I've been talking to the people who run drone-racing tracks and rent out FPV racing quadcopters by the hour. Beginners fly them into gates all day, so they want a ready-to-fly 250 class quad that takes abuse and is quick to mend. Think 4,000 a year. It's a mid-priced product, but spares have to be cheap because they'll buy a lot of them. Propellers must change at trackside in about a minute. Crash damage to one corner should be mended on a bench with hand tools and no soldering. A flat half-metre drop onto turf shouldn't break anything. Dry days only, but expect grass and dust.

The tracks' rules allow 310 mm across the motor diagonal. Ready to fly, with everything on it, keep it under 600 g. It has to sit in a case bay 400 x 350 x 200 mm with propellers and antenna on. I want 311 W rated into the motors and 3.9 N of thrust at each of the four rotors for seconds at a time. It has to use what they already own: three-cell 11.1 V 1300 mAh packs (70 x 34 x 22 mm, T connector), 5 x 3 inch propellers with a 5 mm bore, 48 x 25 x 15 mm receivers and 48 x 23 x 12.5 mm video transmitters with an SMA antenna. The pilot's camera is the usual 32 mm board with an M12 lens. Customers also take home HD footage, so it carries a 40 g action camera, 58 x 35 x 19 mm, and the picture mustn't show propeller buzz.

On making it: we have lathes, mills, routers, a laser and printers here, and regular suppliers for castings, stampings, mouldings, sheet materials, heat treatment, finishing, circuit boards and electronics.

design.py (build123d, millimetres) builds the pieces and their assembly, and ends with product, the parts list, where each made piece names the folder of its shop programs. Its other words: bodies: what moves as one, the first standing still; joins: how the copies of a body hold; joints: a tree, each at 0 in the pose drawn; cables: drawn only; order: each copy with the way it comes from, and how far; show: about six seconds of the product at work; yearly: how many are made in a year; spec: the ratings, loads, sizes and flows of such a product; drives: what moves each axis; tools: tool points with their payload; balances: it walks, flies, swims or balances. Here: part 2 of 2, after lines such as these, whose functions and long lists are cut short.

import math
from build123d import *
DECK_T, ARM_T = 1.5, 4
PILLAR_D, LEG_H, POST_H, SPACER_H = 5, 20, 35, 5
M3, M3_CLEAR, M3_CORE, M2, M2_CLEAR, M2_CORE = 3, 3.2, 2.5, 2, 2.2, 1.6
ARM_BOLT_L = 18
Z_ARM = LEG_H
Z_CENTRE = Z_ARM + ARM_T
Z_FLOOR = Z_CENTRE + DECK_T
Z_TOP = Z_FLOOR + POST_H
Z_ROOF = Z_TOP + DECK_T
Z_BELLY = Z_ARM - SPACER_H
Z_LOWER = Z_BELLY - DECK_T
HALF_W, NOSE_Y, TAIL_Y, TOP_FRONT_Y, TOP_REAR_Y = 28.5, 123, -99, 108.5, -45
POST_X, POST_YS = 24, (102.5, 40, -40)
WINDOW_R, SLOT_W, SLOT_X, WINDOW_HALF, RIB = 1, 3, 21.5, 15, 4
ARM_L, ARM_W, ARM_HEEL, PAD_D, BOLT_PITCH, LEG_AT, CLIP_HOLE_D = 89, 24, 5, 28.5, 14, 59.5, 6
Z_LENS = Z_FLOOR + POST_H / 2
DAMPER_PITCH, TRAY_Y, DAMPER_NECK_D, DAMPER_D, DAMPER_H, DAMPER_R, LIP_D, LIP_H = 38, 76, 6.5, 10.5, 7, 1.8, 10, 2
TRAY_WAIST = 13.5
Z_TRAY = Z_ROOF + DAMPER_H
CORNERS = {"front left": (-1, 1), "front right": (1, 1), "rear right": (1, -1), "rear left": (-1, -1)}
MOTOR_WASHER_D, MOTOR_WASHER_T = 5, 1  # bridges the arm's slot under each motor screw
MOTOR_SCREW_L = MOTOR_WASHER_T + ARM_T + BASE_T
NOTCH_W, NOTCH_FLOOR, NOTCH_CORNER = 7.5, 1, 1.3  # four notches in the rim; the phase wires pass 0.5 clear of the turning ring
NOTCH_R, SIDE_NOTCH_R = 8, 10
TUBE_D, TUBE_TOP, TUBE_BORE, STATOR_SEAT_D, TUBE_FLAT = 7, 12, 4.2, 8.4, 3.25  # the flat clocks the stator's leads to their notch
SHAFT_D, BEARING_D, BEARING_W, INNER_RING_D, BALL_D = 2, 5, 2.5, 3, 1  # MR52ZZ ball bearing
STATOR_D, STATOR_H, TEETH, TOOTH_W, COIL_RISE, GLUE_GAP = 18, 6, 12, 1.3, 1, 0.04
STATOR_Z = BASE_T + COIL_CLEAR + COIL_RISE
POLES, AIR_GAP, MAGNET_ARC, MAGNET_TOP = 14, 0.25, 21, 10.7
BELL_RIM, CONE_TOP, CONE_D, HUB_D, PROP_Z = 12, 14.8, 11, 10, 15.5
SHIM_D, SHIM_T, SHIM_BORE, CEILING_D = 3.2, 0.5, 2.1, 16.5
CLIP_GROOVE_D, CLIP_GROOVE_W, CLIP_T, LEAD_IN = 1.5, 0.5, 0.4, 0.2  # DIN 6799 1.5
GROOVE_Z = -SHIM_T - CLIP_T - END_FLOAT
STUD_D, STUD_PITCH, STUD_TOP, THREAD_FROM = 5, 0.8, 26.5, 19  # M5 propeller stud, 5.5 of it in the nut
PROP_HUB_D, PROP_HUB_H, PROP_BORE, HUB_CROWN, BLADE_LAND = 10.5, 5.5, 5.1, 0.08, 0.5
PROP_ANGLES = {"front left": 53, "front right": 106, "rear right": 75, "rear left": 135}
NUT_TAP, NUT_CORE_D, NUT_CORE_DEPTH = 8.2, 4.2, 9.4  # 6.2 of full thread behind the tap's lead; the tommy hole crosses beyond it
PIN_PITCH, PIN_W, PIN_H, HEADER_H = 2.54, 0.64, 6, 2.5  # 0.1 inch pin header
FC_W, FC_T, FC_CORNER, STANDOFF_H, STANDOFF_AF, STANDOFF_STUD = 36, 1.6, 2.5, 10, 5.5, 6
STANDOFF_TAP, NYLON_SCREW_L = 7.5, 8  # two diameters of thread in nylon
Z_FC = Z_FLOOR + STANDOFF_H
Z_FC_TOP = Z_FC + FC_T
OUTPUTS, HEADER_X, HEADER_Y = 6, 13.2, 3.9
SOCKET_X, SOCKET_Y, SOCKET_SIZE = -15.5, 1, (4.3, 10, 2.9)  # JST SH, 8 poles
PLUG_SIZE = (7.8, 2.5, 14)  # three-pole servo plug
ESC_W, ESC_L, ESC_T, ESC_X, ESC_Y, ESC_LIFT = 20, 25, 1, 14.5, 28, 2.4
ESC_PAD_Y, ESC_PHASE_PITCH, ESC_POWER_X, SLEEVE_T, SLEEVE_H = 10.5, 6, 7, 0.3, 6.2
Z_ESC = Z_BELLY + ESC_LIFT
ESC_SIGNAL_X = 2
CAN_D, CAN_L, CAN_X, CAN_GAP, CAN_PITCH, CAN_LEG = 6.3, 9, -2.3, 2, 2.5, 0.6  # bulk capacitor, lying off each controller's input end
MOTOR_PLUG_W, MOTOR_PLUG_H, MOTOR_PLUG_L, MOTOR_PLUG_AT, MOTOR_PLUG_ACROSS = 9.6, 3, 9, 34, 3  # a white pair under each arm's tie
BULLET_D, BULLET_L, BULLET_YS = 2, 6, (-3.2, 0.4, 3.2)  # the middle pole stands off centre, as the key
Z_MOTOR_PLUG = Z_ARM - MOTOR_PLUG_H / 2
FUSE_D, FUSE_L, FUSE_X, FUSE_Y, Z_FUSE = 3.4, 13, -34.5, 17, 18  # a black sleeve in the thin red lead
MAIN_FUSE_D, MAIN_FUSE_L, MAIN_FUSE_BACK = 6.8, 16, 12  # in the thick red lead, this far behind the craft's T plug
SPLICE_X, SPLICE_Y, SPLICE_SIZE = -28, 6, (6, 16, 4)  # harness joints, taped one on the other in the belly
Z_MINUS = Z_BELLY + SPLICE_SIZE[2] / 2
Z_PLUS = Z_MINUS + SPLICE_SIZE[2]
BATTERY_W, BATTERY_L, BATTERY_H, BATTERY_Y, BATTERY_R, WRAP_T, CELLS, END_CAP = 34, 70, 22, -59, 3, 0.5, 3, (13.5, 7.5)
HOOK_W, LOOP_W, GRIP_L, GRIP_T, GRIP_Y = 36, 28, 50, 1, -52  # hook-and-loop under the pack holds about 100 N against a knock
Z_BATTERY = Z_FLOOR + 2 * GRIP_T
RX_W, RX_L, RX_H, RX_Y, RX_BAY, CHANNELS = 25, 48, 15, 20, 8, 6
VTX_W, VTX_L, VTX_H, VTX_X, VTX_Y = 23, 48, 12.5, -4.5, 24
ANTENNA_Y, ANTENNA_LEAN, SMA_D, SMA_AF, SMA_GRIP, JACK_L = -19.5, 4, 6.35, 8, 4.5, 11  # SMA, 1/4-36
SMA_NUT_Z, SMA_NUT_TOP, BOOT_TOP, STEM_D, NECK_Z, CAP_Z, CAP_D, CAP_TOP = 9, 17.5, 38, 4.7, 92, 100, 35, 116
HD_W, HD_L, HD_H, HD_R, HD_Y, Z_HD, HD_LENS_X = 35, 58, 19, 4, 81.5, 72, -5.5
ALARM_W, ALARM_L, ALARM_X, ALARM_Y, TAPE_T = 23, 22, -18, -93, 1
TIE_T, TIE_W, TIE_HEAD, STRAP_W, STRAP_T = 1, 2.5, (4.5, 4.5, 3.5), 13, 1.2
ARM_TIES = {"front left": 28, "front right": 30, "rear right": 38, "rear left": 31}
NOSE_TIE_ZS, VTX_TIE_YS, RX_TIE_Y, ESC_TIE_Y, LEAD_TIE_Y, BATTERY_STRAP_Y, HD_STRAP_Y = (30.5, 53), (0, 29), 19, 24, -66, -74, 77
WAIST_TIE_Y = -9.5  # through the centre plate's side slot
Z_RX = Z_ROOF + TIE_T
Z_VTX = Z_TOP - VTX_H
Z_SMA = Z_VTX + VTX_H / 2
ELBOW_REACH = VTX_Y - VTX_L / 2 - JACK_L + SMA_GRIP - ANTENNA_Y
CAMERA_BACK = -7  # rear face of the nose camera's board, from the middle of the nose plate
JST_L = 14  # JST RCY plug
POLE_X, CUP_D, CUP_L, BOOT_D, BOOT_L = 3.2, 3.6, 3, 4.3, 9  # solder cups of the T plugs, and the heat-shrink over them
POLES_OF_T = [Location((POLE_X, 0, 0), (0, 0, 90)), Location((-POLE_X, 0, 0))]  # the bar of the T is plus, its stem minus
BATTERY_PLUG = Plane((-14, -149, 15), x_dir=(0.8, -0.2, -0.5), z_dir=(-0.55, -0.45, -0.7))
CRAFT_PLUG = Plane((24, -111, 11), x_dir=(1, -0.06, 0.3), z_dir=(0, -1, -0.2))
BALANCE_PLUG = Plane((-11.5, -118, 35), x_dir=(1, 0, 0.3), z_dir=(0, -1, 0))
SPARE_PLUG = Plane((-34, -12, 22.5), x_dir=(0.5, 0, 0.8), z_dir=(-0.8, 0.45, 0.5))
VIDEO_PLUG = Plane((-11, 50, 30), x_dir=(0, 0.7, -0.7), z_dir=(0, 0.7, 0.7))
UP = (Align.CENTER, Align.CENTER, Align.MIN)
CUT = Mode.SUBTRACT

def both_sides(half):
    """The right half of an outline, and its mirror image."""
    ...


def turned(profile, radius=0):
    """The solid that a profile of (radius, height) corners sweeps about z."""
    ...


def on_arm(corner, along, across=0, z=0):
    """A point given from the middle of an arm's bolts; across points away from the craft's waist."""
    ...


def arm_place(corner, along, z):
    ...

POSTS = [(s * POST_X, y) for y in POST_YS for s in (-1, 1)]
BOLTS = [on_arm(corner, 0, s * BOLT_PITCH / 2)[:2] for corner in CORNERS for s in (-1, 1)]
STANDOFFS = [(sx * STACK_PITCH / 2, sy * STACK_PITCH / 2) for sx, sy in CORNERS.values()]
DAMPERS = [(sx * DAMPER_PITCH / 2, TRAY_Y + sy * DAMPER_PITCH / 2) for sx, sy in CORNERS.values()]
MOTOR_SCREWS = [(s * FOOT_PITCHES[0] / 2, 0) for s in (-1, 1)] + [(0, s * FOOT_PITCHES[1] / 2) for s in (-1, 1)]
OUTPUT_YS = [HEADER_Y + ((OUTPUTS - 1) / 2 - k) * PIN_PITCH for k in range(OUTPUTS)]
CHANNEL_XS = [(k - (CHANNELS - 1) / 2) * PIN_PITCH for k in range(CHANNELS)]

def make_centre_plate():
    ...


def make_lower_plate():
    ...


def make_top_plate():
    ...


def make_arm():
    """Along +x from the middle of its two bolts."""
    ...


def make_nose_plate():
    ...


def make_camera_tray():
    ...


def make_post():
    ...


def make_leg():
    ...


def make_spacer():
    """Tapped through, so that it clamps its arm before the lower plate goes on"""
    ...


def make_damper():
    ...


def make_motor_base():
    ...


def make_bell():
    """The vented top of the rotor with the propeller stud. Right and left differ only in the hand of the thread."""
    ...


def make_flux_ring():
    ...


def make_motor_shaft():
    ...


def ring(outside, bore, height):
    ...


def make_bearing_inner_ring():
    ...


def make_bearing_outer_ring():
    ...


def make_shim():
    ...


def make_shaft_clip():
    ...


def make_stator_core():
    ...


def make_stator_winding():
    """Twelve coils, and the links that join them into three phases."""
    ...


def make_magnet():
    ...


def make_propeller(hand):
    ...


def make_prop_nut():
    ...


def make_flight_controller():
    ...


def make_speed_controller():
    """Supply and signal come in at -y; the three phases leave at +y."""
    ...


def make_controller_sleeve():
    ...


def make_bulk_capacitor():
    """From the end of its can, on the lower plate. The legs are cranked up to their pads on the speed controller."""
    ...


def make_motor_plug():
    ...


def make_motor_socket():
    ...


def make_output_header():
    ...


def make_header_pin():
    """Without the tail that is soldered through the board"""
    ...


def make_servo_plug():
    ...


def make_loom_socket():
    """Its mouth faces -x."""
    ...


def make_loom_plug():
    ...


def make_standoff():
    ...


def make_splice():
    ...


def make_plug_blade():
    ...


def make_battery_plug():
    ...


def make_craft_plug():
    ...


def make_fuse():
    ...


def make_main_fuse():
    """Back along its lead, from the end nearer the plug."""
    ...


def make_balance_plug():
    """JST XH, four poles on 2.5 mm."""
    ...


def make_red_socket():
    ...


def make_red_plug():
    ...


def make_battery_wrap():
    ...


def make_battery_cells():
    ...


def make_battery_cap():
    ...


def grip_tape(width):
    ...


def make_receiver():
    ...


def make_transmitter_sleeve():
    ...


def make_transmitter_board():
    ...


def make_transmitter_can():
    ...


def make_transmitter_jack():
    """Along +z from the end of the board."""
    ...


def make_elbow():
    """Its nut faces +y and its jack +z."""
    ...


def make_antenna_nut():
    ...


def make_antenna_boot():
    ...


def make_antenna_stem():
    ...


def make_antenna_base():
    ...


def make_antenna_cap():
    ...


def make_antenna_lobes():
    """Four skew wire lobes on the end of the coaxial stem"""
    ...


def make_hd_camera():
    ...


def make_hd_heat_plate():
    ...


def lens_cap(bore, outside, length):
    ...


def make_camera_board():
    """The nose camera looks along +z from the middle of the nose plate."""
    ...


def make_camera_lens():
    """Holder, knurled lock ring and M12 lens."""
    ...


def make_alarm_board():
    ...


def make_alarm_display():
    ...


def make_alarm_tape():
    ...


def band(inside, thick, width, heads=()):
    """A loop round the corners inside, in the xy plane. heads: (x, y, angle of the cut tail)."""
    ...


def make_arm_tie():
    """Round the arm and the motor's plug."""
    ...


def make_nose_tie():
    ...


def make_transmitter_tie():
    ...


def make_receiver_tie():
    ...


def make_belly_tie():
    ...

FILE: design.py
def make_lead_tie():
    x = SLOT_X + SLOT_W / 2
    return band([(x, Z_FLOOR), (HALF_W, Z_FLOOR), (HALF_W, Z_CENTRE - 1), (24.5, 16.2, 1.5), (15.5, 16.2, 1.8), (16.5, 20, 1.8), (x, Z_CENTRE - 2)],
                TIE_T, TIE_W, [(HALF_W + 0.3, Z_CENTRE + 0.5, 0)])


def make_waist_tie():
    """Holds the video transmitter's supply pair down on the edge of the centre plate."""
    x, top = SLOT_X + SLOT_W / 2, Z_FLOOR + 1.5
    return band([(-x, Z_CENTRE), (-HALF_W, Z_CENTRE), (-HALF_W, Z_FLOOR), (-27.6, top), (-24.4, top), (-x, Z_FLOOR)],
                TIE_T, TIE_W, [(-26, top + 0.3, 90)])


def make_battery_strap():
    x, top = SLOT_X - SLOT_W / 2, Z_BATTERY + BATTERY_H
    with BuildPart() as part:
        add(band(both_sides([(BATTERY_W / 2 + 0.3, top, BATTERY_R), (x, Z_FLOOR), (x, Z_CENTRE)]), STRAP_T, STRAP_W))
        with BuildSketch():  # the free tail
            with BuildLine():
                Spline((-17.6, top - 3), (-20.5, 37), (-26, 29.5), (-38, 25.5))
            trace(line_width=STRAP_T + 0.4)
        extrude(amount=STRAP_W / 2 - 0.2, both=True)
        with BuildSketch(Plane.XZ.offset(-top - STRAP_T)):  # the head, hooked down on the loop
            with Locations((5, 0)):
                SlotOverall(37, STRAP_W + 1)
        extrude(amount=-STRAP_T)
    return part.part


def make_camera_strap():
    thick = 0.8
    with BuildPart() as part:
        add(band(both_sides([(HD_W / 2, Z_HD + HD_H, HD_R), (HD_W / 2, Z_HD + 1.2, HD_R), (TRAY_WAIST, Z_TRAY)]), thick, STRAP_W))
        with BuildSketch():  # the free tail, which ends clear of the top plate
            with BuildLine():
                Spline((-HD_W / 2 - 0.6, Z_HD + HD_R), (-17.5, Z_TRAY + 1), (-18.5, Z_ROOF + 3.5), (-14, Z_ROOF + 1.4))
            trace(line_width=thick)
        extrude(amount=STRAP_W / 2 - 0.2, both=True)
    return part.part


# ---------------------------------------------------------------- standard parts
def screw(d, length, head_d, head_h, crown_d, key):
    with BuildPart() as part:
        with BuildSketch(Plane.XZ):
            with BuildLine():
                Polyline((crown_d / 2, head_h), (0, head_h), (0, -length), (0.38 * d, -length), (d / 2, 0.12 * d - length), (d / 2, 0), (head_d / 2, 0), (head_d / 2, 0.2 * head_h))
                RadiusArc((head_d / 2, 0.2 * head_h), (crown_d / 2, head_h), -0.55 * head_d)
            make_face()
        revolve(axis=Axis.Z)
        with BuildSketch(Plane.XY.offset(head_h)):
            if key:
                RegularPolygon(key / 2, 6, major_radius=False)
            else:
                Rectangle(0.9 * d, 0.2 * d)
                Rectangle(0.2 * d, 0.9 * d)
        extrude(amount=-0.6 * head_h, mode=CUT)
    return part.part


def button_screw(length):
    return screw(M3, length, 5.7, 1.65, 2.5, 2)


def make_nut(collar):
    with BuildPart() as part:
        with BuildSketch():
            RegularPolygon(2.75, 6, major_radius=False)
        extrude(amount=2.4)
        add(turned([(0, 0), (2.75, 0), (3.3, 0.4), (3.3, 2), (2.75, 2.4), (0, 2.4)]), mode=Mode.INTERSECT)
        if collar:
            with Locations((0, 0, 2.4)):
                Cone(2.6, 2.2, collar, align=UP)
        Hole(M3 / 2)
    return part.part


# ---------------------------------------------------------------- wiring
def lead(d, colour, corners, widest=25):
    """A cable on the frame that follows corners, bent as gently at each as its neighbours allow."""
    points = [Vector(p) for p in corners]
    legs = [b - a for a, b in zip(points, points[1:])]
    turn = [0, *(math.tan(math.radians(a.get_angle(b)) / 2) for a, b in zip(legs, legs[1:])), 0]
    room = [leg.length / max(a + b, 1e-6) for leg, a, b in zip(legs, turn, turn[1:])]
    stations = [(points[0], legs[0])]
    for k in range(1, len(legs)):
        back = min(room[k - 1], room[k], widest) * turn[k]
        for place, way in ((points[k] - legs[k - 1].normalized() * back, legs[k - 1]), (points[k] + legs[k].normalized() * back, legs[k])):
            if (place - stations[-1][0]).length > 0.5 and (place - points[-1]).length > 0.5:
                stations.append((place, way))
    stations.append((points[-1], legs[-1]))
    return {"d": d, "finish": f"{colour} plastic", "through": [["frame", [round(v, 2) for v in p], [round(v, 3) for v in w.normalized()]] for p, w in stations]}


def into(plug, across, back):
    """The last two corners of a lead that enters the rear of a plug."""
    return [plug.from_local_coords((across, 0, -back)), plug.from_local_coords((across, 0, 0))]


def into_cup(plug, side, back):
    """The same for a T plug: straight through the sleeve to its solder cup."""
    return [plug.from_local_coords((side * POLE_X, 0, -z)) for z in (back, BOOT_L - 1, CUP_L)]


def esc_pad(corner, across, along, d):
    sx, sy = CORNERS[corner]
    return sx * ESC_X + sy * across, sy * (ESC_Y + along), Z_ESC + ESC_T + d / 2


def motor_plug_place(corner):
    sx, sy = CORNERS[corner]
    return arm_place(corner, MOTOR_PLUG_AT, Z_MOTOR_PLUG) * Pos(0, sx * sy * MOTOR_PLUG_ACROSS)


def phase_wires():
    """All four motors have leads 1, 2, 3 on poles 1, 2, 3 of their plugs. From the socket these go to pads C, B, A for an anticlockwise motor;
    for a clockwise one the outer two are crossed under the arm, and go to A, B, C.
    They come down from the coils along the back of their notch, and are bedded in epoxy on its floor before the bell goes on"""
    d, z_under = 1.2, Z_ARM - 0.7
    z_out, z_coil = Z_CENTRE + NOTCH_FLOOR + d / 2, Z_CENTRE + STATOR_Z - COIL_RISE - 0.3
    front, rear = MOTOR_PLUG_AT + MOTOR_PLUG_L, MOTOR_PLUG_AT - MOTOR_PLUG_L
    for corner, (sx, sy) in CORNERS.items():
        spin = sx * sy  # 1 is anticlockwise
        for k in range(3):
            row = (k - 1) * 1.6
            v, pole, side, sag = spin * row, MOTOR_PLUG_ACROSS + spin * BULLET_YS[k], 4.5 + spin * row * 0.6, 10.8 - spin * row * 1.4
            way = [(ARM_L - NOTCH_R - 0.3, v, z_coil), (ARM_L - NOTCH_R - 1.3, v, z_out), (71.5, v, z_out), (69, side, sag), (52, side, sag),
                   (front + 3, pole, Z_MOTOR_PLUG), (front, pole, Z_MOTOR_PLUG)]
            yield lead(d, "black", [on_arm(corner, *p) for p in way], 8)
            pad, z_cross = esc_pad(corner, spin * (1 - k) * ESC_PHASE_PITCH, ESC_PAD_Y, d), z_under - k * d * (spin < 0)
            way = [(rear, pole, Z_MOTOR_PLUG), (rear - 3, pole, Z_MOTOR_PLUG), (17, 0.8 * pole, z_cross), (6, row, z_cross), (0, row, z_under)]
            yield lead(d, "black", [*(on_arm(corner, *p) for p in way), (pad[0], sy * (45 + 2 * k), z_under), pad], 8)


def power_wires():
    main, branch, thin = 3.2, 1.8, 1.3
    for s, colour, z in ((1, "red", Z_PLUS), (-1, "black", Z_MINUS)):
        x, rail, z_main = 1.7 if s > 0 else -2.4, 20.3 + s * 1.7, 18.4 + s * 1.7
        run = [(SPLICE_X, SPLICE_Y, z), (SPLICE_X, -3.6, z_main), (x, -1, z_main), (x, -52, 17.4), (rail, -52.5, 18), (rail, -69, 18)]
        fuse_end = MAIN_FUSE_BACK + MAIN_FUSE_L
        if s > 0:  # the main fuse parts the plus lead; the minus lead runs straight beside it
            yield lead(main, colour, [*run, *into(CRAFT_PLUG.offset(-fuse_end), POLE_X, 3)], 10)
            yield lead(main, colour, into_cup(CRAFT_PLUG, s, MAIN_FUSE_BACK))
        else:
            yield lead(main, colour, [*run, *into_cup(CRAFT_PLUG, s, fuse_end + 3)], 10)
        for corner, (sx, sy) in CORNERS.items():  # the branches cross the belly between the front and the rear capacitors
            pad = esc_pad(corner, -s * ESC_POWER_X, -ESC_PAD_Y, branch)
            start, y = SPLICE_X + sx * 1.8, -sx * 1.1 + sy * 0.9
            last = [(pad[0], pad[1] - sy * 6, pad[2]), pad]
            if pad[0] > -ESC_X:
                way = [(start, y, z + s), (pad[0], y, z + s)]
            elif sy > 0:
                way = [(start, -7, z + s), (pad[0] + 3.5, -7, z + s), (pad[0], 5, z)]
            else:
                way = [(start, 0, z)]
            yield lead(branch, colour, [(start, SPLICE_Y, z), *way, *last], 8)
        w = s * 0.7
        feed = [(FUSE_X, FUSE_Y, Z_FUSE), (FUSE_X, FUSE_Y - 4, Z_FUSE)] if s > 0 else [(SPLICE_X - 2, SPLICE_Y, z), (SPLICE_X - 2, SPLICE_Y - 4, z)]
        yield lead(thin, colour, [*feed, (-23.5, -8, 18.5 + s), *into(SPARE_PLUG, s * 1.25, 11)], 6)
        yield lead(thin, colour, [*feed, (-35 - w, -22, 15.5 + s), (-35 - w, -22, 28), (-26 - w, -15, 26.3), (-26 - w, -5, 26.3), (-28.5 - w, 5, 29),
                                  (-22 - w, 22, 36), (-15 - w, 33, 28), *into(VIDEO_PLUG, s * 1.25, 3.5)], 10)
        yield lead(thin, colour, [VIDEO_PLUG.from_local_coords((s * 1.25, 0, JST_L + 8)), (-11 - w, 77 + w, 56 - w), (VTX_X - 5 - w, 62, 57), (VTX_X - 5 - w, 57, Z_SMA - 3),
                                  (VTX_X - 5 - w, VTX_Y + VTX_L / 2 + 2.5, Z_SMA - 3)], 8)
        yield lead(thin, colour, [*feed, (-31.2 - w, -25, 17 + w), (-27 - w, -42, 16), (-21 - w, -55, 16), (ALARM_X - w, -74, 20),
                                  (ALARM_X - w, ALARM_Y + ALARM_L / 2, Z_CENTRE - TAPE_T - 1)], 10)
    front, loop = SPLICE_Y + SPLICE_SIZE[1], FUSE_Y + FUSE_L + 4.5
    yield lead(thin, "red", [(SPLICE_X + 0.5, front, Z_PLUS), (SPLICE_X + 0.5, loop, Z_PLUS), (FUSE_X, loop, Z_FUSE), (FUSE_X, FUSE_Y + FUSE_L, Z_FUSE)], 6)


def battery_wires():
    rear, z = BATTERY_Y - BATTERY_L / 2, Z_BATTERY + 8
    yield lead(3.6, "red", [(13.5, rear, z), (14.5, -106, z - 1), (8, -133, 32), *into_cup(BATTERY_PLUG, 1, 15)])
    yield lead(3.6, "black", [(9.5, rear, z), (9.5, -106, z - 2), (2.5, -130, 29), *into_cup(BATTERY_PLUG, -1, 13)])
    for k, colour in enumerate(("black", "red", "red", "red")):
        yield lead(1.3, colour, [(-13.5, rear, z - 2 + 1.3 * k), (-14.5 + 0.5 * k, -101, z - 1.5 + k), *into(BALANCE_PLUG, (k - 1.5) * 2.5, 4)])


def signal_wires():
    """The throttle leads bend over to the right and run forward below the top deck's ties, so that the deck lifts off them."""
    d, z_plug, z_low = 1.2, Z_FC_TOP + HEADER_H + PLUG_SIZE[2], Z_CENTRE - 0.8
    for k, (corner, x, y) in enumerate((("front left", 8.7, 3), ("front right", 6.4, 0), ("rear right", 11.3, 2), ("rear left", 10, -3))):
        pad, z_high, z_run = esc_pad(corner, ESC_SIGNAL_X, -ESC_PAD_Y, d), z_plug + 4, Z_VTX - 2.5 - 1.3 * k
        over = [(HEADER_X, OUTPUT_YS[k], z_plug), (HEADER_X, OUTPUT_YS[k], z_high), (SLOT_X, OUTPUT_YS[k], z_high), (SLOT_X, OUTPUT_YS[k], z_run), (SLOT_X, 20, z_run)]
        turn = [(pad[0], y, z_low)] * (corner != "rear right")
        yield lead(d, "orange", [*over, (x + 3.5, 36, z_run), (x, 32, z_low), (x, y, z_low), *turn, (pad[0], 0.7 * pad[1], pad[2]), pad], 6)
    mouth, z_rx = SOCKET_X - SOCKET_SIZE[0] / 2 - 1.5, Z_RX + RX_H / 2 - PIN_PITCH
    for k, colour in enumerate(("orange", "purple", "green", "yellow", "blue", "white", "red", "black")):  # channels 6 to 1, then 5 V and ground on plug 1
        plug = min(k, CHANNELS - 1)
        y, z, x, row = SOCKET_Y + k - 3.5, Z_FC_TOP + SOCKET_SIZE[2] / 2, CHANNEL_XS[plug], k - plug
        pin, side = (x, RX_Y + RX_L / 2 - RX_BAY + PLUG_SIZE[2], z_rx + row * PIN_PITCH), x - 0.9 * row
        rise = [(side, 57.5, 50), (side, 57.5, 61), (side, 52.9, 66.5), (side, 52.9, pin[2])] if row else [(0.7 * x, 56, 50), (0.7 * x, 56, z_rx)]
        yield lead(0.8, colour, [(mouth, y, z), (-26 + 0.4 * k, y, z), (-24.5 + 0.5 * k, 12 + 0.5 * k, 27 + 0.7 * k), (-14 + k, 30, 30 + 0.8 * (k % 3)), (side + 2, 60, 28 + k),
                                 (side + 6, 84 - 2 * k, 33 + k), (side + 3, 70 - plug, 48 - 2 * row), *rise, pin], 7)
    for k, colour in enumerate(("yellow", "red", "black")):
        x, z = VTX_X + 4 + k, Z_LENS - 2 + 2 * k
        yield lead(1, colour, [(x, VTX_Y + VTX_L / 2 + 2.5, Z_SMA - 3), (x, 58, Z_SMA - 3), (x + 10, 68, 42 + k), (11, 82, z), (11, POST_YS[0] + CAMERA_BACK - 3, z)], 10)


def aerials():
    rear, z = RX_Y - RX_L / 2, Z_RX + 5
    for way, tip in (([(-8, rear, z), (-11, -14, z - 2), (-26, -42, 69), (-40, -76, 81), (-41, -94, 92)], [(-41, -104, 100), (-32, -120, 114)]),
                     ([(-3, rear, z), (3, -16, z - 2), (22, -46, 63.8), (42, -72, 74), (55, -90, 86)], [(61, -98, 96), (65, -105, 113)])):
        yield lead(1.1, "black", way, 80)
        yield lead(1.3, "white", [way[-1], *tip], 80)


if __name__ == "__main__":
    def at(points, z, turn=(0, 0, 0)):
        return [Location((x, y, z), turn) for x, y in points]

    def across(y):
        """Stands a loop that is drawn in (x, z) at this y."""
        return Location((0, y, 0), (90, 0, 0))

    OVER = (180, 0, 0)
    arm, post, leg, spacer, damper = make_arm(), make_post(), make_leg(), make_spacer(), make_damper()
    short_screw, leg_screw, arm_bolt, lock_nut = button_screw(6), button_screw(8), button_screw(ARM_BOLT_L), make_nut(1.6)
    motor_screw, nylon_screw, nylon_nut, standoff = screw(M2, MOTOR_SCREW_L, 4, 1.6, 2.4, 0), screw(M3, NYLON_SCREW_L, 5.6, 2.4, 3.2, 0), make_nut(0), make_standoff()
    base, core, winding, bell, flux_ring, magnet = make_motor_base(), make_stator_core(), make_stator_winding(), make_bell(), make_flux_ring(), make_magnet()
    shaft, shim, clip, prop_nut, red_prop, yellow_prop = make_motor_shaft(), make_shim(), make_shaft_clip(), make_prop_nut(), make_propeller(1), make_propeller(-1)
    boot, header_pin, end_cap = ring(BOOT_D, CUP_D, BOOT_L), make_header_pin(), make_battery_cap()
    capacitor, motor_plug, motor_socket, motor_washer = make_bulk_capacitor(), make_motor_plug(), make_motor_socket(), ring(MOTOR_WASHER_D, M2_CLEAR, MOTOR_WASHER_T)
    outer_ring, inner_ring = make_bearing_outer_ring(), make_bearing_inner_ring()
    esc, sleeve, servo_plug, splice, red_socket = make_speed_controller(), make_controller_sleeve(), make_servo_plug(), make_splice(), make_red_socket()
    arm_tie, nose_tie, vtx_tie, belly_tie = make_arm_tie(), make_nose_tie(), make_transmitter_tie(), make_belly_tie()

    motors = [arm_place(corner, ARM_L, Z_CENTRE) for corner in CORNERS]
    rotors = [Location(on_arm(corner, ARM_L, 0, Z_CENTRE), (0, 0, PROP_ANGLES[corner])) for corner in CORNERS]
    clockwise, anticlockwise = rotors[0::2], rotors[1::2]
    bearing_zs = (0, TUBE_TOP - BEARING_W)
    pockets = [Location((0, 0, MAGNET_TOP - STATOR_H), (0, 0, k * 360 / POLES)) for k in range(POLES)]
    escs = [Location((sx * ESC_X, sy * ESC_Y, 0), (0, 0, 90 - 90 * sy)) for sx, sy in CORNERS.values()]
    nose = Plane((0, POST_YS[0], Z_LENS), x_dir=(-1, 0, 0), z_dir=(0, 1, 0)).location
    battery = Pos(0, BATTERY_Y, Z_BATTERY + BATTERY_H / 2)
    vtx = Pos(VTX_X, VTX_Y, Z_SMA)
    mast = Location((VTX_X, ANTENNA_Y, Z_SMA), (0, -ANTENNA_LEAN, 0))
    hd = Pos(0, HD_Y, Z_HD + HD_H / 2)
    alarm = Pos(ALARM_X, ALARM_Y, Z_CENTRE - TAPE_T)
    rx_bay = [Plane((x, RX_Y + RX_L / 2 - RX_BAY, Z_RX + RX_H / 2), x_dir=(0, 0, 1), z_dir=(0, 1, 0)).location for x in CHANNEL_XS]

    assembly = Compound(children=[
        Pos(0, 0, Z_CENTRE) * make_centre_plate(),  # Centre plate-1
        Pos(0, 0, Z_LOWER) * make_lower_plate(),  # Lower plate-1
        Pos(0, 0, Z_TOP) * make_top_plate(),  # Top plate-1
        nose * Pos(0, 0, -DECK_T / 2) * make_nose_plate(),  # Nose plate-1
        Pos(0, TRAY_Y, Z_TRAY) * make_camera_tray(),  # Camera tray-1
        *[arm_place(corner, 0, Z_ARM) * arm for corner in CORNERS],  # Arm
        *[place * post for place in at(POSTS, Z_FLOOR)],  # Post
        *[arm_place(corner, LEG_AT, 0) * leg for corner in CORNERS],  # Leg
        *[place * spacer for place in at(BOLTS, Z_BELLY)],  # Spacer
        *[place * damper for place in at(DAMPERS, Z_ROOF + DAMPER_H / 2)],  # Damper
        *[place * short_screw for place in at(POSTS, Z_CENTRE, OVER) + at(POSTS, Z_ROOF)],  # Post screw
        *[arm_place(corner, LEG_AT, Z_CENTRE) * leg_screw for corner in CORNERS],  # Leg screw
        *[place * arm_bolt for place in at(BOLTS, Z_FLOOR)],  # Arm bolt
        *[place * lock_nut for place in at(BOLTS, Z_LOWER, OVER)],  # Lock nut
        *[place * base for place in motors],  # Motor base
        *[place * hole * motor_washer for place in motors for hole in at(MOTOR_SCREWS, -ARM_T, OVER)],  # Motor washer
        *[place * hole * motor_screw for place in motors for hole in at(MOTOR_SCREWS, -ARM_T - MOTOR_WASHER_T, OVER)],  # Motor screw
        *[place * Pos(0, 0, STATOR_Z) * core for place in motors],  # Stator core
        *[place * Pos(0, 0, STATOR_Z) * winding for place in motors],  # Stator winding
        *[place * Pos(0, 0, z) * outer_ring for place in motors for z in bearing_zs],  # Bearing outer ring
        *[place * Pos(0, 0, z) * inner_ring for place in rotors for z in bearing_zs],  # Bearing inner ring
        *[place * shaft for place in rotors],  # Motor shaft
        *[place * Pos(0, 0, -SHIM_T) * shim for place in rotors],  # Shim
        *[place * Pos(0, 0, GROOVE_Z + CLIP_GROOVE_W - CLIP_T) * clip for place in rotors],  # Shaft clip
        *[place * flux_ring for place in rotors],  # Flux ring
        *[place * pocket * magnet for place in rotors for pocket in pockets[0::2]],  # North magnet
        *[place * pocket * magnet for place in rotors for pocket in pockets[1::2]],  # South magnet
        *[place * bell for place in clockwise],  # Bell LH
        *[place * bell for place in anticlockwise],  # Bell RH
        *[place * Pos(0, 0, PROP_Z) * yellow_prop for place in clockwise],  # Propeller CW
        *[place * Pos(0, 0, PROP_Z) * red_prop for place in anticlockwise],  # Propeller CCW
        *[place * Pos(0, 0, PROP_Z + PROP_HUB_H) * prop_nut for place in clockwise],  # Prop nut LH
        *[place * Pos(0, 0, PROP_Z + PROP_HUB_H) * prop_nut for place in anticlockwise],  # Prop nut RH
        *[place * Pos(0, 0, Z_ESC) * esc for place in escs],  # Speed controller
        *[place * Pos(0, 0, Z_BELLY) * sleeve for place in escs],  # Controller sleeve
        *[place * Pos(CAN_X, -ESC_L / 2 - CAN_GAP, Z_BELLY) * capacitor for place in escs],  # Bulk capacitor
        *[motor_plug_place(corner) * motor_socket for corner in CORNERS],  # Motor socket
        *[motor_plug_place(corner) * motor_plug for corner in CORNERS],  # Motor plug
        Pos(SPLICE_X, SPLICE_Y, Z_PLUS) * splice,  # Plus splice-1
        Pos(SPLICE_X, SPLICE_Y, Z_MINUS) * splice,  # Minus splice-1
        CRAFT_PLUG.location * make_craft_plug(),  # Power plug-1
        *[CRAFT_PLUG.location * pole * make_plug_blade() for pole in POLES_OF_T],  # Power plug blade
        Pos(FUSE_X, FUSE_Y, Z_FUSE) * make_fuse(),  # Fuse-1
        CRAFT_PLUG.location * Pos(POLE_X, 0, -MAIN_FUSE_BACK) * make_main_fuse(),  # Main fuse-1
        CRAFT_PLUG.location * Pos(POLE_X, 0, -BOOT_L) * boot,  # Plus sleeve-1
        CRAFT_PLUG.location * Pos(-POLE_X, 0, -BOOT_L) * boot,  # Minus sleeve-1
        *[plug.location * red_socket for plug in (SPARE_PLUG, VIDEO_PLUG)],  # Red socket
        VIDEO_PLUG.location * make_red_plug(),  # Red plug-1
        *[place * standoff for place in at(STANDOFFS, Z_FLOOR)],  # Standoff
        *[place * nylon_screw for place in at(STANDOFFS, Z_CENTRE, OVER)],  # Standoff screw
        *[place * nylon_nut for place in at(STANDOFFS, Z_FC_TOP)],  # Standoff nut
        Pos(0, 0, Z_FC) * make_flight_controller(),  # Flight controller-1
        Pos(HEADER_X, HEADER_Y, Z_FC_TOP) * make_output_header(),  # Output header-1
        *[Pos(HEADER_X + k * PIN_PITCH, y, Z_FC_TOP) * header_pin for y in OUTPUT_YS for k in (-1, 0, 1)],  # Header pin
        Pos(SOCKET_X, SOCKET_Y, Z_FC_TOP) * make_loom_socket(),  # Loom socket-1
        Pos(SOCKET_X, SOCKET_Y, Z_FC_TOP) * make_loom_plug(),  # Loom plug-1
        *[place * servo_plug for place in at([(HEADER_X, y) for y in OUTPUT_YS[:4]], Z_FC_TOP + HEADER_H) + rx_bay],  # Servo plug
        Pos(0, RX_Y, Z_RX) * make_receiver(),  # Receiver-1
        vtx * make_transmitter_board(),  # Video transmitter-1
        vtx * make_transmitter_can(),  # Transmitter can-1
        vtx * make_transmitter_sleeve(),  # Transmitter sleeve-1
        vtx * Location((0, -VTX_L / 2, 0), (90, 0, 0)) * make_transmitter_jack(),  # Transmitter jack-1
        mast * make_elbow(),  # Antenna elbow-1
        mast * Pos(0, 0, SMA_NUT_Z) * make_antenna_nut(),  # Antenna nut-1
        mast * make_antenna_boot(),  # Antenna boot-1
        mast * make_antenna_stem(),  # Antenna stem-1
        mast * make_antenna_base(),  # Antenna base-1
        mast * Pos(0, 0, CAP_Z + 3) * make_antenna_lobes(),  # Antenna lobes-1
        mast * make_antenna_cap(),  # Antenna cap-1
        nose * make_camera_board(),  # Nose camera board-1
        nose * make_camera_lens(),  # Nose camera lens-1
        nose * Pos(0, 0, 14) * lens_cap(14, 15.6, 6),  # Nose lens cap-1
        hd * make_hd_camera(),  # HD camera-1
        hd * make_hd_heat_plate(),  # HD heat plate-1

        hd * Location((HD_LENS_X, HD_L / 2 + 3, 0), (-90, 0, 0)) * lens_cap(16.4, 19, 8),  # HD lens cap-1
        battery * make_battery_wrap(),  # Battery wrap-1
        battery * make_battery_cells(),  # Battery cells-1
        *[battery * Rot(0, 0, angle) * end_cap for angle in (0, 180)],  # Battery end cap
        Pos(0, GRIP_Y, Z_FLOOR) * grip_tape(HOOK_W),  # Hook tape-1
        Pos(0, GRIP_Y, Z_FLOOR + GRIP_T) * grip_tape(LOOP_W),  # Loop tape-1
        BATTERY_PLUG.location * make_battery_plug(),  # Battery plug-1
        *[BATTERY_PLUG.location * Pos(s * POLE_X, 0, -BOOT_L) * boot for s in (-1, 1)],  # Battery plug sleeve
        BALANCE_PLUG.location * make_balance_plug(),  # Balance plug-1
        alarm * make_alarm_board(),  # Alarm board-1
        alarm * make_alarm_display(),  # Alarm display-1
        Pos(-SLOT_X, ALARM_Y + 2, Z_CENTRE) * make_alarm_tape(),  # Alarm tape-1
        across(BATTERY_STRAP_Y) * make_battery_strap(),  # Battery strap-1
        across(HD_STRAP_Y) * make_camera_strap(),  # Camera strap-1
        *[arm_place(corner, ARM_TIES[corner], Z_ARM) * Rot(0, 0, 90 * sx * sy) * Rot(90, 0, 0) * arm_tie for corner, (sx, sy) in CORNERS.items()],  # Arm tie
        *[Pos(0, POST_YS[0], z) * nose_tie for z in NOSE_TIE_ZS],  # Nose tie
        *[across(y) * vtx_tie for y in VTX_TIE_YS],  # Transmitter tie
        across(RX_TIE_Y) * make_receiver_tie(),  # Receiver tie-1
        *[across(s * ESC_TIE_Y) * belly_tie for s in (1, -1)],  # Belly tie
        across(LEAD_TIE_Y) * make_lead_tie(),  # Lead tie-1
        across(WAIST_TIE_Y) * make_waist_tie(),  # Waist tie-1
    ])


# ---------------------------------------------------------------- product
def copies(name, count, first=1):
    return [f"{name}-{k}" for k in range(first, first + count)]


def made(folder, material, finish, **more):
    return {"folder": folder, "material": material, "finish": finish, **more}


def bought(name, finish, material, grams, **more):
    return {"bought": name, "finish": finish, "material": material, "grams": grams, **more}


def thread(male, d, pitch, start, end):
    return {"male": male, "d": d, "pitch": pitch, "from": start, "to": end}


def put(what, way, travel):
    return {"put": [what] if isinstance(what, str) else what, "from": list(way), "travel": travel}


def tied(what):
    return {"put": [what] if isinstance(what, str) else what, "in_place": "tied"}


def rotor_names(n):
    """Bell, propeller and nut of motor n; odd motors turn clockwise."""
    hand, way, k = ("LH", "CW", (n + 1) // 2) if n % 2 else ("RH", "CCW", n // 2)
    return f"Bell {hand}-{k}", f"Propeller {way}-{k}", f"Prop nut {hand}-{k}"


def magnets(n, poles=("North", "South")):
    return [name for pole in poles for name in copies(f"{pole} magnet", POLES // 2, POLES // 2 * (n - 1) + 1)]


def arm_steps(n, corner):
    """Builds rotor, motor and arm n aside, and clamps the arm to the centre plate with its own bolts and spacers."""
    gap = math.radians(PROP_ANGLES[corner])
    lower, upper = ([f"Bearing outer ring-{k}", f"Bearing inner ring-{k}"] for k in (2 * n - 1, 2 * n))
    return [
        # Once its glue has set, each rotor is balanced to G6.3 with putty inside the ring; the shop has no such machine
        {"group": f"rotor {n}", "steps": [{"put": [rotor_names(n)[0]]}, put(f"Motor shaft-{n}", BELOW, 10), put(f"Flux ring-{n}", BELOW, 20),
                                          put(magnets(n, ["North"]), BELOW, 20), put(magnets(n, ["South"]), BELOW, 20)]},
        {"group": f"motor {n}", "steps": [{"put": [f"Motor base-{n}"]}, put(lower, BELOW, 10), put(upper, ABOVE, 10), put([f"Stator core-{n}", f"Stator winding-{n}"], ABOVE, 15),
                                          put(f"@rotor {n}", ABOVE, 20), put(f"Shim-{n}", BELOW, 5), put(f"Shaft clip-{n}", (-math.cos(gap), -math.sin(gap), 0), 15)]},
        {"group": f"arm {n}", "steps": [{"put": [f"Arm-{n}"]}, put(copies("Spacer", 2, 2 * n - 1), BELOW, 10),
                                        put(f"@motor {n}", ABOVE, 10), put(copies("Motor washer", 4, 4 * n - 3), BELOW, 10),
                                        put(copies("Motor screw", 4, 4 * n - 3), BELOW, 10), put(f"Leg-{n}", BELOW, 10), put(f"Leg screw-{n}", ABOVE, 12)]},
        put(f"@arm {n}", BELOW, 40), put(copies("Arm bolt", 2, 2 * n - 1), ABOVE, 20),
    ]


def controller_steps(n, corner):
    """The bare board is programmed and gets its capacitor, its supply pair, its servo lead and the three leads of its motor socket.
    Only then is the sleeve slid on over the socket, and shrunk."""
    return {"group": f"controller {n}", "steps": [{"put": [f"Speed controller-{n}"]}, put(f"Bulk capacitor-{n}", ABOVE, 10), put(f"Motor socket-{n}", ABOVE, 10),
                                                  put(f"Controller sleeve-{n}", (0, CORNERS[corner][1], 0), 30)]}


def outward(corner):
    return Vector(on_arm(corner, 1)) - Vector(on_arm(corner, 0))


ABOVE, BELOW, AHEAD, BEHIND = (0, 0, 1), (0, 0, -1), (0, 1, 0), (0, -1, 0)
MAST_WAY = (-math.sin(math.radians(ANTENNA_LEAN)), 0, math.cos(math.radians(ANTENNA_LEAN)))
MOTORS = list(enumerate(CORNERS, 1))
CARBON, GREEN, BLACK, ALLOY = "#26272b plastic", "#8fb33a anodised aluminium", "black plastic", "aluminium 6061-T6"
ANODISED = "#161618 anodised aluminium"
MOTOR_KIT = "frameless brushless motor 1806, 2280 rpm/V, 11.1 V 7 A"
BEARING = "ball bearing MR52ZZ 2x5x2.5"
BATTERY = "LiPo battery 3S 11.1 V 1300 mAh 45C with balance lead"
TRANSMITTER = "video transmitter 5.8 GHz 25 mW, 12 V 1.5 W"
ANTENNA = "circular polarised antenna 5.8 GHz, SMA"
NOSE_CAMERA = "board camera 600 TVL, 12 V 0.8 W, with M12 lens"
HD_CAMERA = "HD action camera 1080p with its own cell"
ALARM = "battery voltage alarm 12 V 0.2 W"
T_PLUG = "T connector, male, 60 A"
TIE = "cable tie 2.5 mm"
HEADER = "pin header 3 x 6, 2.54 mm"
SMA_PITCH = 25.4 / 36
ANTENNA_PARTS = [f"Antenna {part}-1" for part in ("nut", "boot", "stem", "base", "lobes", "cap")]
STUD_THREAD = [thread(True, STUD_D, STUD_PITCH, [0, 0, THREAD_FROM], [0, 0, STUD_TOP])]
NUT_THREAD = [thread(False, STUD_D, STUD_PITCH, [0, 0, 0], [0, 0, NUT_TAP])]
KV, VOLTS, RATED_AMPS, PEAK_AMPS, LOADED_RPM = 2280, 11.1, 7, 12, 20000
THRUST = 3.9  # N a rotor at the loaded speed, for seconds at a time; a hover takes 1.2
NM_PER_AMP = 60 / (2 * math.pi * KV)

product = {
    "name": "250 class FPV racing quadcopter",
    "yearly": 4000,
    "pieces": {
        "Centre plate": made("centre_plate", "phenolic laminate", CARBON),
        "Lower plate": made("lower_plate", "phenolic laminate", CARBON),
        "Top plate": made("top_plate", "phenolic laminate", CARBON),
        "Nose plate": made("nose_plate", "phenolic laminate", CARBON),
        "Camera tray": made("camera_tray", "phenolic laminate", CARBON),
        "Arm": made("arm", "phenolic laminate", CARBON),
        "Post": made("post", ALLOY, GREEN),
        "Leg": made("leg", ALLOY, GREEN),
        "Spacer": made("spacer", ALLOY, GREEN, threads=[thread(False, M3, 0.5, [0, 0, 0], [0, 0, SPACER_H])]),
        "Damper": made("damper", "silicone", "#1573e0 plastic"),
        "Motor base": made("motor_base", ALLOY, ANODISED),
        "Motor shaft": made("motor_shaft", "stainless steel 420", "stainless steel"),
        "Flux ring": made("flux_ring", "free-cutting steel 11SMnPb30", "black paint"),
        "Bell LH": made("bell_lh", ALLOY, ANODISED, threads=STUD_THREAD),
        "Bell RH": made("bell_rh", ALLOY, ANODISED, threads=STUD_THREAD),
        "Prop nut LH": made("prop_nut_lh", ALLOY, ANODISED, threads=NUT_THREAD),
        "Prop nut RH": made("prop_nut_rh", ALLOY, "aluminium", threads=NUT_THREAD),
        "Propeller CW": made("propeller_cw", "PA6", "#f5dc3c plastic"),
        "Propeller CCW": made("propeller_ccw", "PA6", "#e83a50 plastic"),
        "Flight controller": made("flight_controller", "FR4", "white plastic"),
        "Speed controller": made("speed_controller", "FR4", "green plastic"),
        # Post, leg and motor screws go in with medium threadlocker, which has no join of its own here
        "Post screw": {"bought": "ISO7380 M3x6", "finish": "nickel"},
        "Leg screw": {"bought": "ISO7380 M3x8", "finish": "nickel"},
        "Arm bolt": {"bought": f"ISO7380 M3x{ARM_BOLT_L}", "finish": "nickel"},
        "Lock nut": {"bought": "ISO10511 M3"},
        "Motor screw": {"bought": f"ISO7045 M2x{MOTOR_SCREW_L}"},
        "Motor washer": bought(f"aluminium washer M2, {MOTOR_WASHER_D} x {MOTOR_WASHER_T}", "aluminium", "aluminium", 0.04),
        "Shaft clip": {"bought": "DIN6799 1.5"},
        "Shim": bought("shim washer 2 x 3.2 x 0.5", "brass", "brass", 0.02),
        # Core and winding are the bought wound stator; the motor's rating holds with the magnets below, in the propeller's wash
        "Stator core": bought(MOTOR_KIT, "dark green paint", "electrical steel", 4.6),
        "Stator winding": bought(MOTOR_KIT, "copper", "copper", 2.6),
        "North magnet": bought("arc magnet N45SH 6 x 3.6 x 1.25 for the 1806 motor, north pole inside", "nickel", "NdFeB", 0.2),
        "South magnet": bought("arc magnet N45SH 6 x 3.6 x 1.25 for the 1806 motor, south pole inside", "nickel", "NdFeB", 0.2),
        "Bearing outer ring": bought(BEARING, "steel", "bearing steel", 0.14),
        "Bearing inner ring": bought(BEARING, "steel", "bearing steel", 0.06),
        "Controller sleeve": bought("heat-shrink sleeve 20 mm", BLACK, "polyolefin", 0.5),
        "Bulk capacitor": bought("polymer aluminium capacitor 220 uF 25 V, 6.3 x 9, 25 milliohm, 3 A ripple", "aluminium", "aluminium", 0.5),
        "Motor plug": bought("keyed bullet plug, 3 poles, 2 mm, 15 A", "white plastic", "PA6", 0.8),
        "Motor socket": bought("keyed bullet socket, 3 poles, 2 mm, 15 A", "white plastic", "PA6", 0.7),
        "Plus splice": bought("solder splice in red heat-shrink, 60 A", "#e0303a plastic", "copper", 1.5),
        "Minus splice": bought("solder splice in black heat-shrink, 60 A", BLACK, "copper", 1.5),
        "Power plug": bought(T_PLUG, "#9c2230 plastic", "PA6", 0.9),
        "Power plug blade": bought(T_PLUG, "gold", "brass", 0.9),
        "Fuse": bought("axial fuse 3 A, 2.4 x 7, in heat-shrink", BLACK, "ceramic", 0.3),
        "Main fuse": bought("ceramic fuse 50 A 32 V, 12 x 4.5 x 4.5, in heat-shrink", BLACK, "ceramic", 1),
        "Battery plug": bought("T connector, female, 60 A", "#b03048 plastic", "PA6", 2.6),
        "Plus sleeve": bought("red heat-shrink sleeve 5 mm", "#d8405a plastic", "polyolefin", 0.05),
        "Minus sleeve": bought("blue heat-shrink sleeve 5 mm", "#1478c0 plastic", "polyolefin", 0.05),
        "Battery plug sleeve": bought("black heat-shrink sleeve 5 mm", BLACK, "polyolefin", 0.05),
        "Balance plug": bought("JST XH plug, 4 poles", "white plastic", "PA6", 0.4),
        "Red socket": bought("JST RCY socket, 2 poles, 3 A", "#e0201c plastic", "PA6", 0.4),
        "Red plug": bought("JST RCY plug, 2 poles, 3 A", "#c8282c plastic", "PA6", 0.3),
        "Standoff": bought("nylon hex standoff M3 x 10, male-female", BLACK, "PA6", 0.3,
                           threads=[thread(False, M3, 0.5, [0, 0, 0], [0, 0, STANDOFF_TAP]), thread(True, M3, 0.5, [0, 0, STANDOFF_H], [0, 0, STANDOFF_H + STANDOFF_STUD])]),
        "Standoff screw": bought("ISO7045 M3x8", BLACK, "PA6", 0.1),
        "Standoff nut": bought("ISO4032 M3", BLACK, "PA6", 0.05),
        "Output header": bought(HEADER, BLACK, "PA6", 0.3),
        "Header pin": bought(HEADER, "gold", "brass", 0.04),
        "Loom socket": bought("JST SH socket, 8 poles", "#efe9d8 plastic", "PA6", 0.15),
        "Loom plug": bought("JST SH plug, 8 poles", "white plastic", "PA6", 0.1),
        "Servo plug": bought("servo plug, 3 poles, 2.54 mm", BLACK, "PA6", 0.4),
        "Receiver": bought("radio receiver 2.4 GHz, 8 channels, 5 V 0.5 W", "#24211f plastic", "PC", 12),
        "Video transmitter": bought(TRANSMITTER, "#1f3d33 plastic", "FR4", 11),
        "Transmitter can": bought(TRANSMITTER, "nickel", "steel", 4),
        "Transmitter sleeve": bought(TRANSMITTER, "clear", "PET", 1),
        "Transmitter jack": bought(TRANSMITTER, "gold", "brass", 2, threads=[thread(True, SMA_D, SMA_PITCH, [0, 0, 3], [0, 0, JACK_L])]),
        "Antenna elbow": bought("SMA right-angle adapter", "gold", "brass", 5,
                                threads=[thread(False, SMA_D, SMA_PITCH, [0, ELBOW_REACH, 0], [0, ELBOW_REACH - SMA_GRIP, 0]), thread(True, SMA_D, SMA_PITCH, [0, 0, 6], [0, 0, SMA_NUT_Z + SMA_GRIP])]),
        "Antenna nut": bought(ANTENNA, "gold", "brass", 2.5, threads=[thread(False, SMA_D, SMA_PITCH, [0, 0, 0], [0, 0, SMA_GRIP])]),
        "Antenna boot": bought(ANTENNA, BLACK, "polyolefin", 0.4),
        "Antenna stem": bought(ANTENNA, "#e01820 plastic", "copper", 4),
        "Antenna base": bought(ANTENNA, BLACK, "ABS", 2),
        "Antenna lobes": bought(ANTENNA, "copper", "copper", 0.8),
        "Antenna cap": bought(ANTENNA, BLACK, "ABS", 2),
        "Nose camera board": bought(NOSE_CAMERA, "#2c3a34 plastic", "FR4", 5),
        "Nose camera lens": bought(NOSE_CAMERA, BLACK, "ABS", 8),
        "Nose lens cap": bought("lens cap 14 mm", "#2a2a2e plastic", "LDPE", 0.4),
        "HD camera": bought(HD_CAMERA, "#25262a plastic", "ABS", 38),
        "HD heat plate": bought(HD_CAMERA, "aluminium", "aluminium", 1),
        "HD lens cap": bought("lens cap 16.4 mm", "#2a2a2e plastic", "LDPE", 0.8),
        "Battery wrap": bought(BATTERY, "#1e1e20 plastic", "PVC", 5),
        "Battery cells": bought(BATTERY, "aluminium", "lithium polymer", 104),
        "Battery end cap": bought(BATTERY, "#c4c4c6 plastic", "foam", 0.5),
        "Hook tape": bought(f"self-adhesive hook tape {HOOK_W} x {GRIP_L}", BLACK, "fabric", 0.8),
        "Loop tape": bought(f"self-adhesive loop tape {LOOP_W} x {GRIP_L}", BLACK, "fabric", 0.6),
        "Alarm board": bought(ALARM, "#2f6b58 plastic", "FR4", 2.5),
        "Alarm display": bought(ALARM, "#d4d8de plastic", "ABS", 3),
        "Alarm tape": bought("double-sided foam tape 1 mm", "#c8c8c8 plastic", "foam", 0.1),
        "Battery strap": bought("hook-and-loop strap 13 x 200", "#9aa2bc plastic", "fabric", 2),
        "Camera strap": bought("hook-and-loop strap 13 x 150", "#d5d9e0 plastic", "fabric", 1.2),
        "Arm tie": bought(TIE, BLACK, "PA6", 0.25),
        "Nose tie": bought(TIE, BLACK, "PA6", 0.4),
        "Transmitter tie": bought(TIE, BLACK, "PA6", 0.35),
        "Receiver tie": bought(TIE, BLACK, "PA6", 0.5),
        "Belly tie": bought(TIE, BLACK, "PA6", 0.4),
        "Lead tie": bought(TIE, "white plastic", "PA6", 0.2),
        "Waist tie": bought(TIE, BLACK, "PA6", 0.2),
    },
    "bodies": {
        "frame": ["Centre plate-1"],
        **{f"{corner} rotor": [*rotor_names(n), f"Motor shaft-{n}", f"Flux ring-{n}", f"Shaft clip-{n}", *magnets(n), f"Shim-{n}",
                               *copies("Bearing inner ring", 2, 2 * n - 1)] for n, corner in MOTORS},
    },
    "joins": [
        # crimp: heat-shrink. glue in the belly and at the alarm: double-sided tape that peels off. press at plugs: sprung contacts, which
        # pull apart by hand. tie: cable ties and hook-and-loop straps
        *[join for n, corner in MOTORS for join in (
            [f"Stator core-{n}", f"Motor base-{n}", "glue"], [f"Motor shaft-{n}", rotor_names(n)[0], "press"], [f"Flux ring-{n}", rotor_names(n)[0], "press"],
            *[[name, f"Flux ring-{n}", "glue"] for name in magnets(n)],
            *[[name, f"Arm-{n}", "glue"] for name in copies("Spacer", 2, 2 * n - 1)],  # epoxy; spare arms come with theirs
            *[[name, f"Motor base-{n}", "press"] for name in copies("Bearing outer ring", 2, 2 * n - 1)],
            [f"Controller sleeve-{n}", f"Speed controller-{n}", "crimp"], [f"Controller sleeve-{n}", "Lower plate-1", "glue"],
            [f"Bulk capacitor-{n}", f"Speed controller-{n}", "solder"], [f"Motor plug-{n}", f"Motor socket-{n}", "press"],
            [f"Arm tie-{n}", f"Arm-{n}", "tie"], [f"Arm tie-{n}", f"Motor {'plug' if ARM_TIES[corner] > MOTOR_PLUG_AT else 'socket'}-{n}", "tie"],
            *[[f"Servo plug-{n}", pin, "press"] for pin in copies("Header pin", 3, 3 * n - 2)])],
        *[[name, "Receiver-1", "press"] for name in copies("Servo plug", CHANNELS, 5)],
        *[[name, "Lower plate-1", "tie"] for name in copies("Belly tie", 2)],  # each also bears down on two controllers
        ["Minus splice-1", "Lower plate-1", "glue"], ["Plus splice-1", "Minus splice-1", "glue"], ["Hook tape-1", "Centre plate-1", "glue"], ["Loop tape-1", "Battery wrap-1", "glue"],
        *[[name, held, "tie"] for name in copies("Nose tie", 2) for held in ("Post-1", "Post-2", "Nose camera board-1")],
        *[[name, held, "tie"] for name in copies("Transmitter tie", 2) for held in ("Top plate-1", "Transmitter sleeve-1")],
        ["Receiver tie-1", "Receiver-1", "tie"], ["Receiver tie-1", "Top plate-1", "tie"], ["Lead tie-1", "Centre plate-1", "tie"],
        ["Waist tie-1", "Centre plate-1", "tie"],
        ["Battery strap-1", "Battery wrap-1", "tie"], ["Battery strap-1", "Centre plate-1", "tie"],
        ["Camera strap-1", "HD camera-1", "tie"], ["Camera strap-1", "Camera tray-1", "tie"],
        *[[name, "Flight controller-1", "solder"] for name in copies("Header pin", 3 * OUTPUTS)],
        # the header's base is held by its pins, and the socket by its tails
        ["Output header-1", "Flight controller-1", "solder"], ["Loom socket-1", "Flight controller-1", "solder"], ["Loom plug-1", "Loom socket-1", "press"],
        ["Plus sleeve-1", "Power plug blade-1", "crimp"], ["Minus sleeve-1", "Power plug blade-2", "crimp"],
        *[[name, "Battery plug-1", "crimp"] for name in copies("Battery plug sleeve", 2)],
        ["Red plug-1", "Red socket-2", "press"], ["Nose lens cap-1", "Nose camera lens-1", "press"], ["HD lens cap-1", "HD camera-1", "press"],
        ["Alarm tape-1", "Centre plate-1", "glue"], ["Alarm tape-1", "Alarm board-1", "glue"], ["Alarm display-1", "Alarm board-1", "solder"],
    ],
    "joints": [{"name": corner, "type": "hinge", "on": "frame", "moves": f"{corner} rotor", "at": list(on_arm(corner, ARM_L, 0, Z_CENTRE + STATOR_Z)), "axis": [0, 0, 1]}
               for corner in CORNERS],
    "drives": [{"joint": corner, "by": [f"Stator core-{n}", magnets(n)[0]], "rated": round(RATED_AMPS * NM_PER_AMP, 3), "peak": round(PEAK_AMPS * NM_PER_AMP, 3),
                "speed": LOADED_RPM * 6, "brake": False} for n, corner in MOTORS],
    "tools": [{"on": "Camera tray-1", "at": [0, TRAY_Y, Z_TRAY + DECK_T], "payload_kg": 0.04}],
    "balances": True,  # it flies
    # Rails
    #   11.1 V, 8 A in a hover, 32 A at full throttle and 48 A peak: the 3S pack (58 A), through the T plugs (60 A) and 14 AWG leads to the splices.
    #     A 50 A fuse lies in the plus lead, behind the craft's plug.
    #     No switch or stop button lies in the flight supply: the T plugs are the disconnect, and stand open. The motors stop when the craft
    #     is disarmed or loses its signal. The alarm sounds at 3.5 V a cell, and the speed controllers cut off at 3.2.
    #   11.1 V, 12 A each: 18 AWG pairs from the splices to the four speed controllers, each with 220 uF at its pads.
    #   11.1 V, 0.3 A: 22 AWG pairs to the video plug, the spare plug and the alarm, all behind the 3 A fuse, which hangs outside the belly.
    #   5 V, 0.5 A: a step-down converter on each speed controller. Each feeds its servo lead through a diode, and any one can carry the flight
    #     controller and, by the loom, the receiver.
    #   3.3 V, 0.1 A: the flight controller's regulator, for its processor and its gyroscope and accelerometer (on the board, I2C).
    # Loads
    #   Motors 1 to 4 (front left, front right, rear right, rear left), 12 A peak: speed controllers 1 to 4, three phase wires each, with a
    #     keyed plug under the arm. Two leads are crossed for 1 and 3, which turn clockwise. No encoder and no brake: the controller reads the idle phase.
    #   Receiver: 5 V, ground and six channels on the flight controller's socket, the eight wires of the coloured loom; two aerials.
    #   Video transmitter: the red plug's pair. Nose camera: supply and video, three wires from the transmitter. HD camera: its own cell.
    "cables": [*phase_wires(), *power_wires(), *battery_wires(), *signal_wires(), *aerials()],
    "order": [
        {"put": ["Centre plate-1"]},
        put(copies("Post", 6) + copies("Standoff", 4), ABOVE, 10),
        put(copies("Post screw", 6) + copies("Standoff screw", 4), BELOW, 10),
        *[step for n, corner in MOTORS for step in arm_steps(n, corner)],
        *[controller_steps(n, corner) for n, corner in MOTORS],
        {"group": "power plug", "steps": [{"put": ["Power plug-1", *copies("Power plug blade", 2)]}, put(["Plus sleeve-1", "Minus sleeve-1"], -CRAFT_PLUG.z_dir, 5),
                                           put("Main fuse-1", -CRAFT_PLUG.z_dir, 5)]},
        # The belly is wired on the bench: the free ends of the supply leads are soldered into the splices, which are then sleeved and taped down
        {"group": "belly", "steps": [{"put": ["Lower plate-1"]}, *[put(f"@controller {n}", ABOVE, 10) for n, _ in MOTORS], tied(copies("Belly tie", 2)),
                                     put("Minus splice-1", ABOVE, 10), put("Plus splice-1", ABOVE, 10), put("Fuse-1", ABOVE, 10), put("@power plug", BEHIND, 20)]},
        put("@belly", BELOW, 30),
        put(copies("Lock nut", 8), BELOW, 10),
        *[put(f"Motor plug-{n}", outward(corner), BULLET_L + 1) for n, corner in MOTORS],
        put("Red socket-1", (-1, 0, 0), 20),
        tied([*copies("Arm tie", 4), "Lead tie-1"]),
        {"group": "flight controller", "steps": [{"put": ["Flight controller-1"]}, put(["Output header-1", *copies("Header pin", 3 * OUTPUTS)], ABOVE, 10),
                                                 put("Loom socket-1", ABOVE, 10)]},
        put("@flight controller", ABOVE, 40),
        put(copies("Standoff nut", 4), ABOVE, 15),
        *[put(name, ABOVE, 15) for name in copies("Servo plug", 4)],
        put("Red socket-2", ABOVE, 40),
        put("Red plug-1", VIDEO_PLUG.z_dir, 10),
        tied("Waist tie-1"),
        {"group": "nose", "steps": [{"put": ["Nose plate-1"]}, put(["Nose camera board-1", "Nose camera lens-1"], BEHIND, 25), put("Nose lens cap-1", AHEAD, 10)]},
        put("@nose", ABOVE, 45),
        {"group": "receiver", "steps": [{"put": ["Receiver-1"]}, *[put(name, AHEAD, 15) for name in copies("Servo plug", CHANNELS, 5)]]},
        {"group": "transmitter", "steps": [{"put": ["Video transmitter-1", "Transmitter can-1", "Transmitter sleeve-1", "Transmitter jack-1"]}, put("Antenna elbow-1", BEHIND, 10)]},
        {"group": "top deck", "steps": [
            {"put": ["Top plate-1"]}, put(copies("Damper", 4), ABOVE, 10), put("Camera tray-1", ABOVE, 10),
            put("@transmitter", BELOW, 20), tied(copies("Transmitter tie", 2)),
            put("@receiver", ABOVE, 20), tied("Receiver tie-1")]},
        # The receiver's loom is dropped through its window on the bench, comes down with the deck, and is plugged in from the side
        put("@top deck", ABOVE, 30),
        put("Loom plug-1", (-1, 0, 0), 15),
        put(copies("Post screw", 6, 7), ABOVE, 10),
        tied(copies("Nose tie", 2)),
        put(ANTENNA_PARTS, MAST_WAY, 20),
        put(["HD camera-1", "HD heat plate-1"], ABOVE, 25),
        put("HD lens cap-1", AHEAD, 10),
        tied("Camera strap-1"),
        put("Alarm tape-1", BELOW, 10),
        put(["Alarm board-1", "Alarm display-1"], BELOW, 10),
        {"put": ["Hook tape-1"], "path": [[0, 0, 5], [0, -80, 0]]},
        {"group": "battery", "steps": [{"put": ["Battery wrap-1", "Battery cells-1", *copies("Battery end cap", 2)]}, put("Loop tape-1", BELOW, 5)]},
        {"put": ["@battery"], "path": [[0, 0, 2], [0, -80, 0]]},
        put(["Battery plug-1", "Balance plug-1"], BEHIND, 20),
        put(copies("Battery plug sleeve", 2), -BATTERY_PLUG.z_dir, 5),
        tied("Battery strap-1"),
        put([rotor_names(n)[1] for n, _ in MOTORS], ABOVE, 15),
        put([rotor_names(n)[2] for n, _ in MOTORS], ABOVE, 10),
    ],
    "show": [{"move": {corner: turns * 360 * sx * sy for corner, (sx, sy) in CORNERS.items()}, "seconds": 3, "steady": True} for turns in (2, 8)],
    "spec": {"grams": 505, "volts": VOLTS, "watts": round(4 * RATED_AMPS * VOLTS),
             "loads": [{"on": f"Motor base-{n}", "newtons": THRUST, "way": list(ABOVE), "at": list(on_arm(corner, ARM_L, 0, Z_CENTRE + TUBE_TOP))} for n, corner in MOTORS]},
}
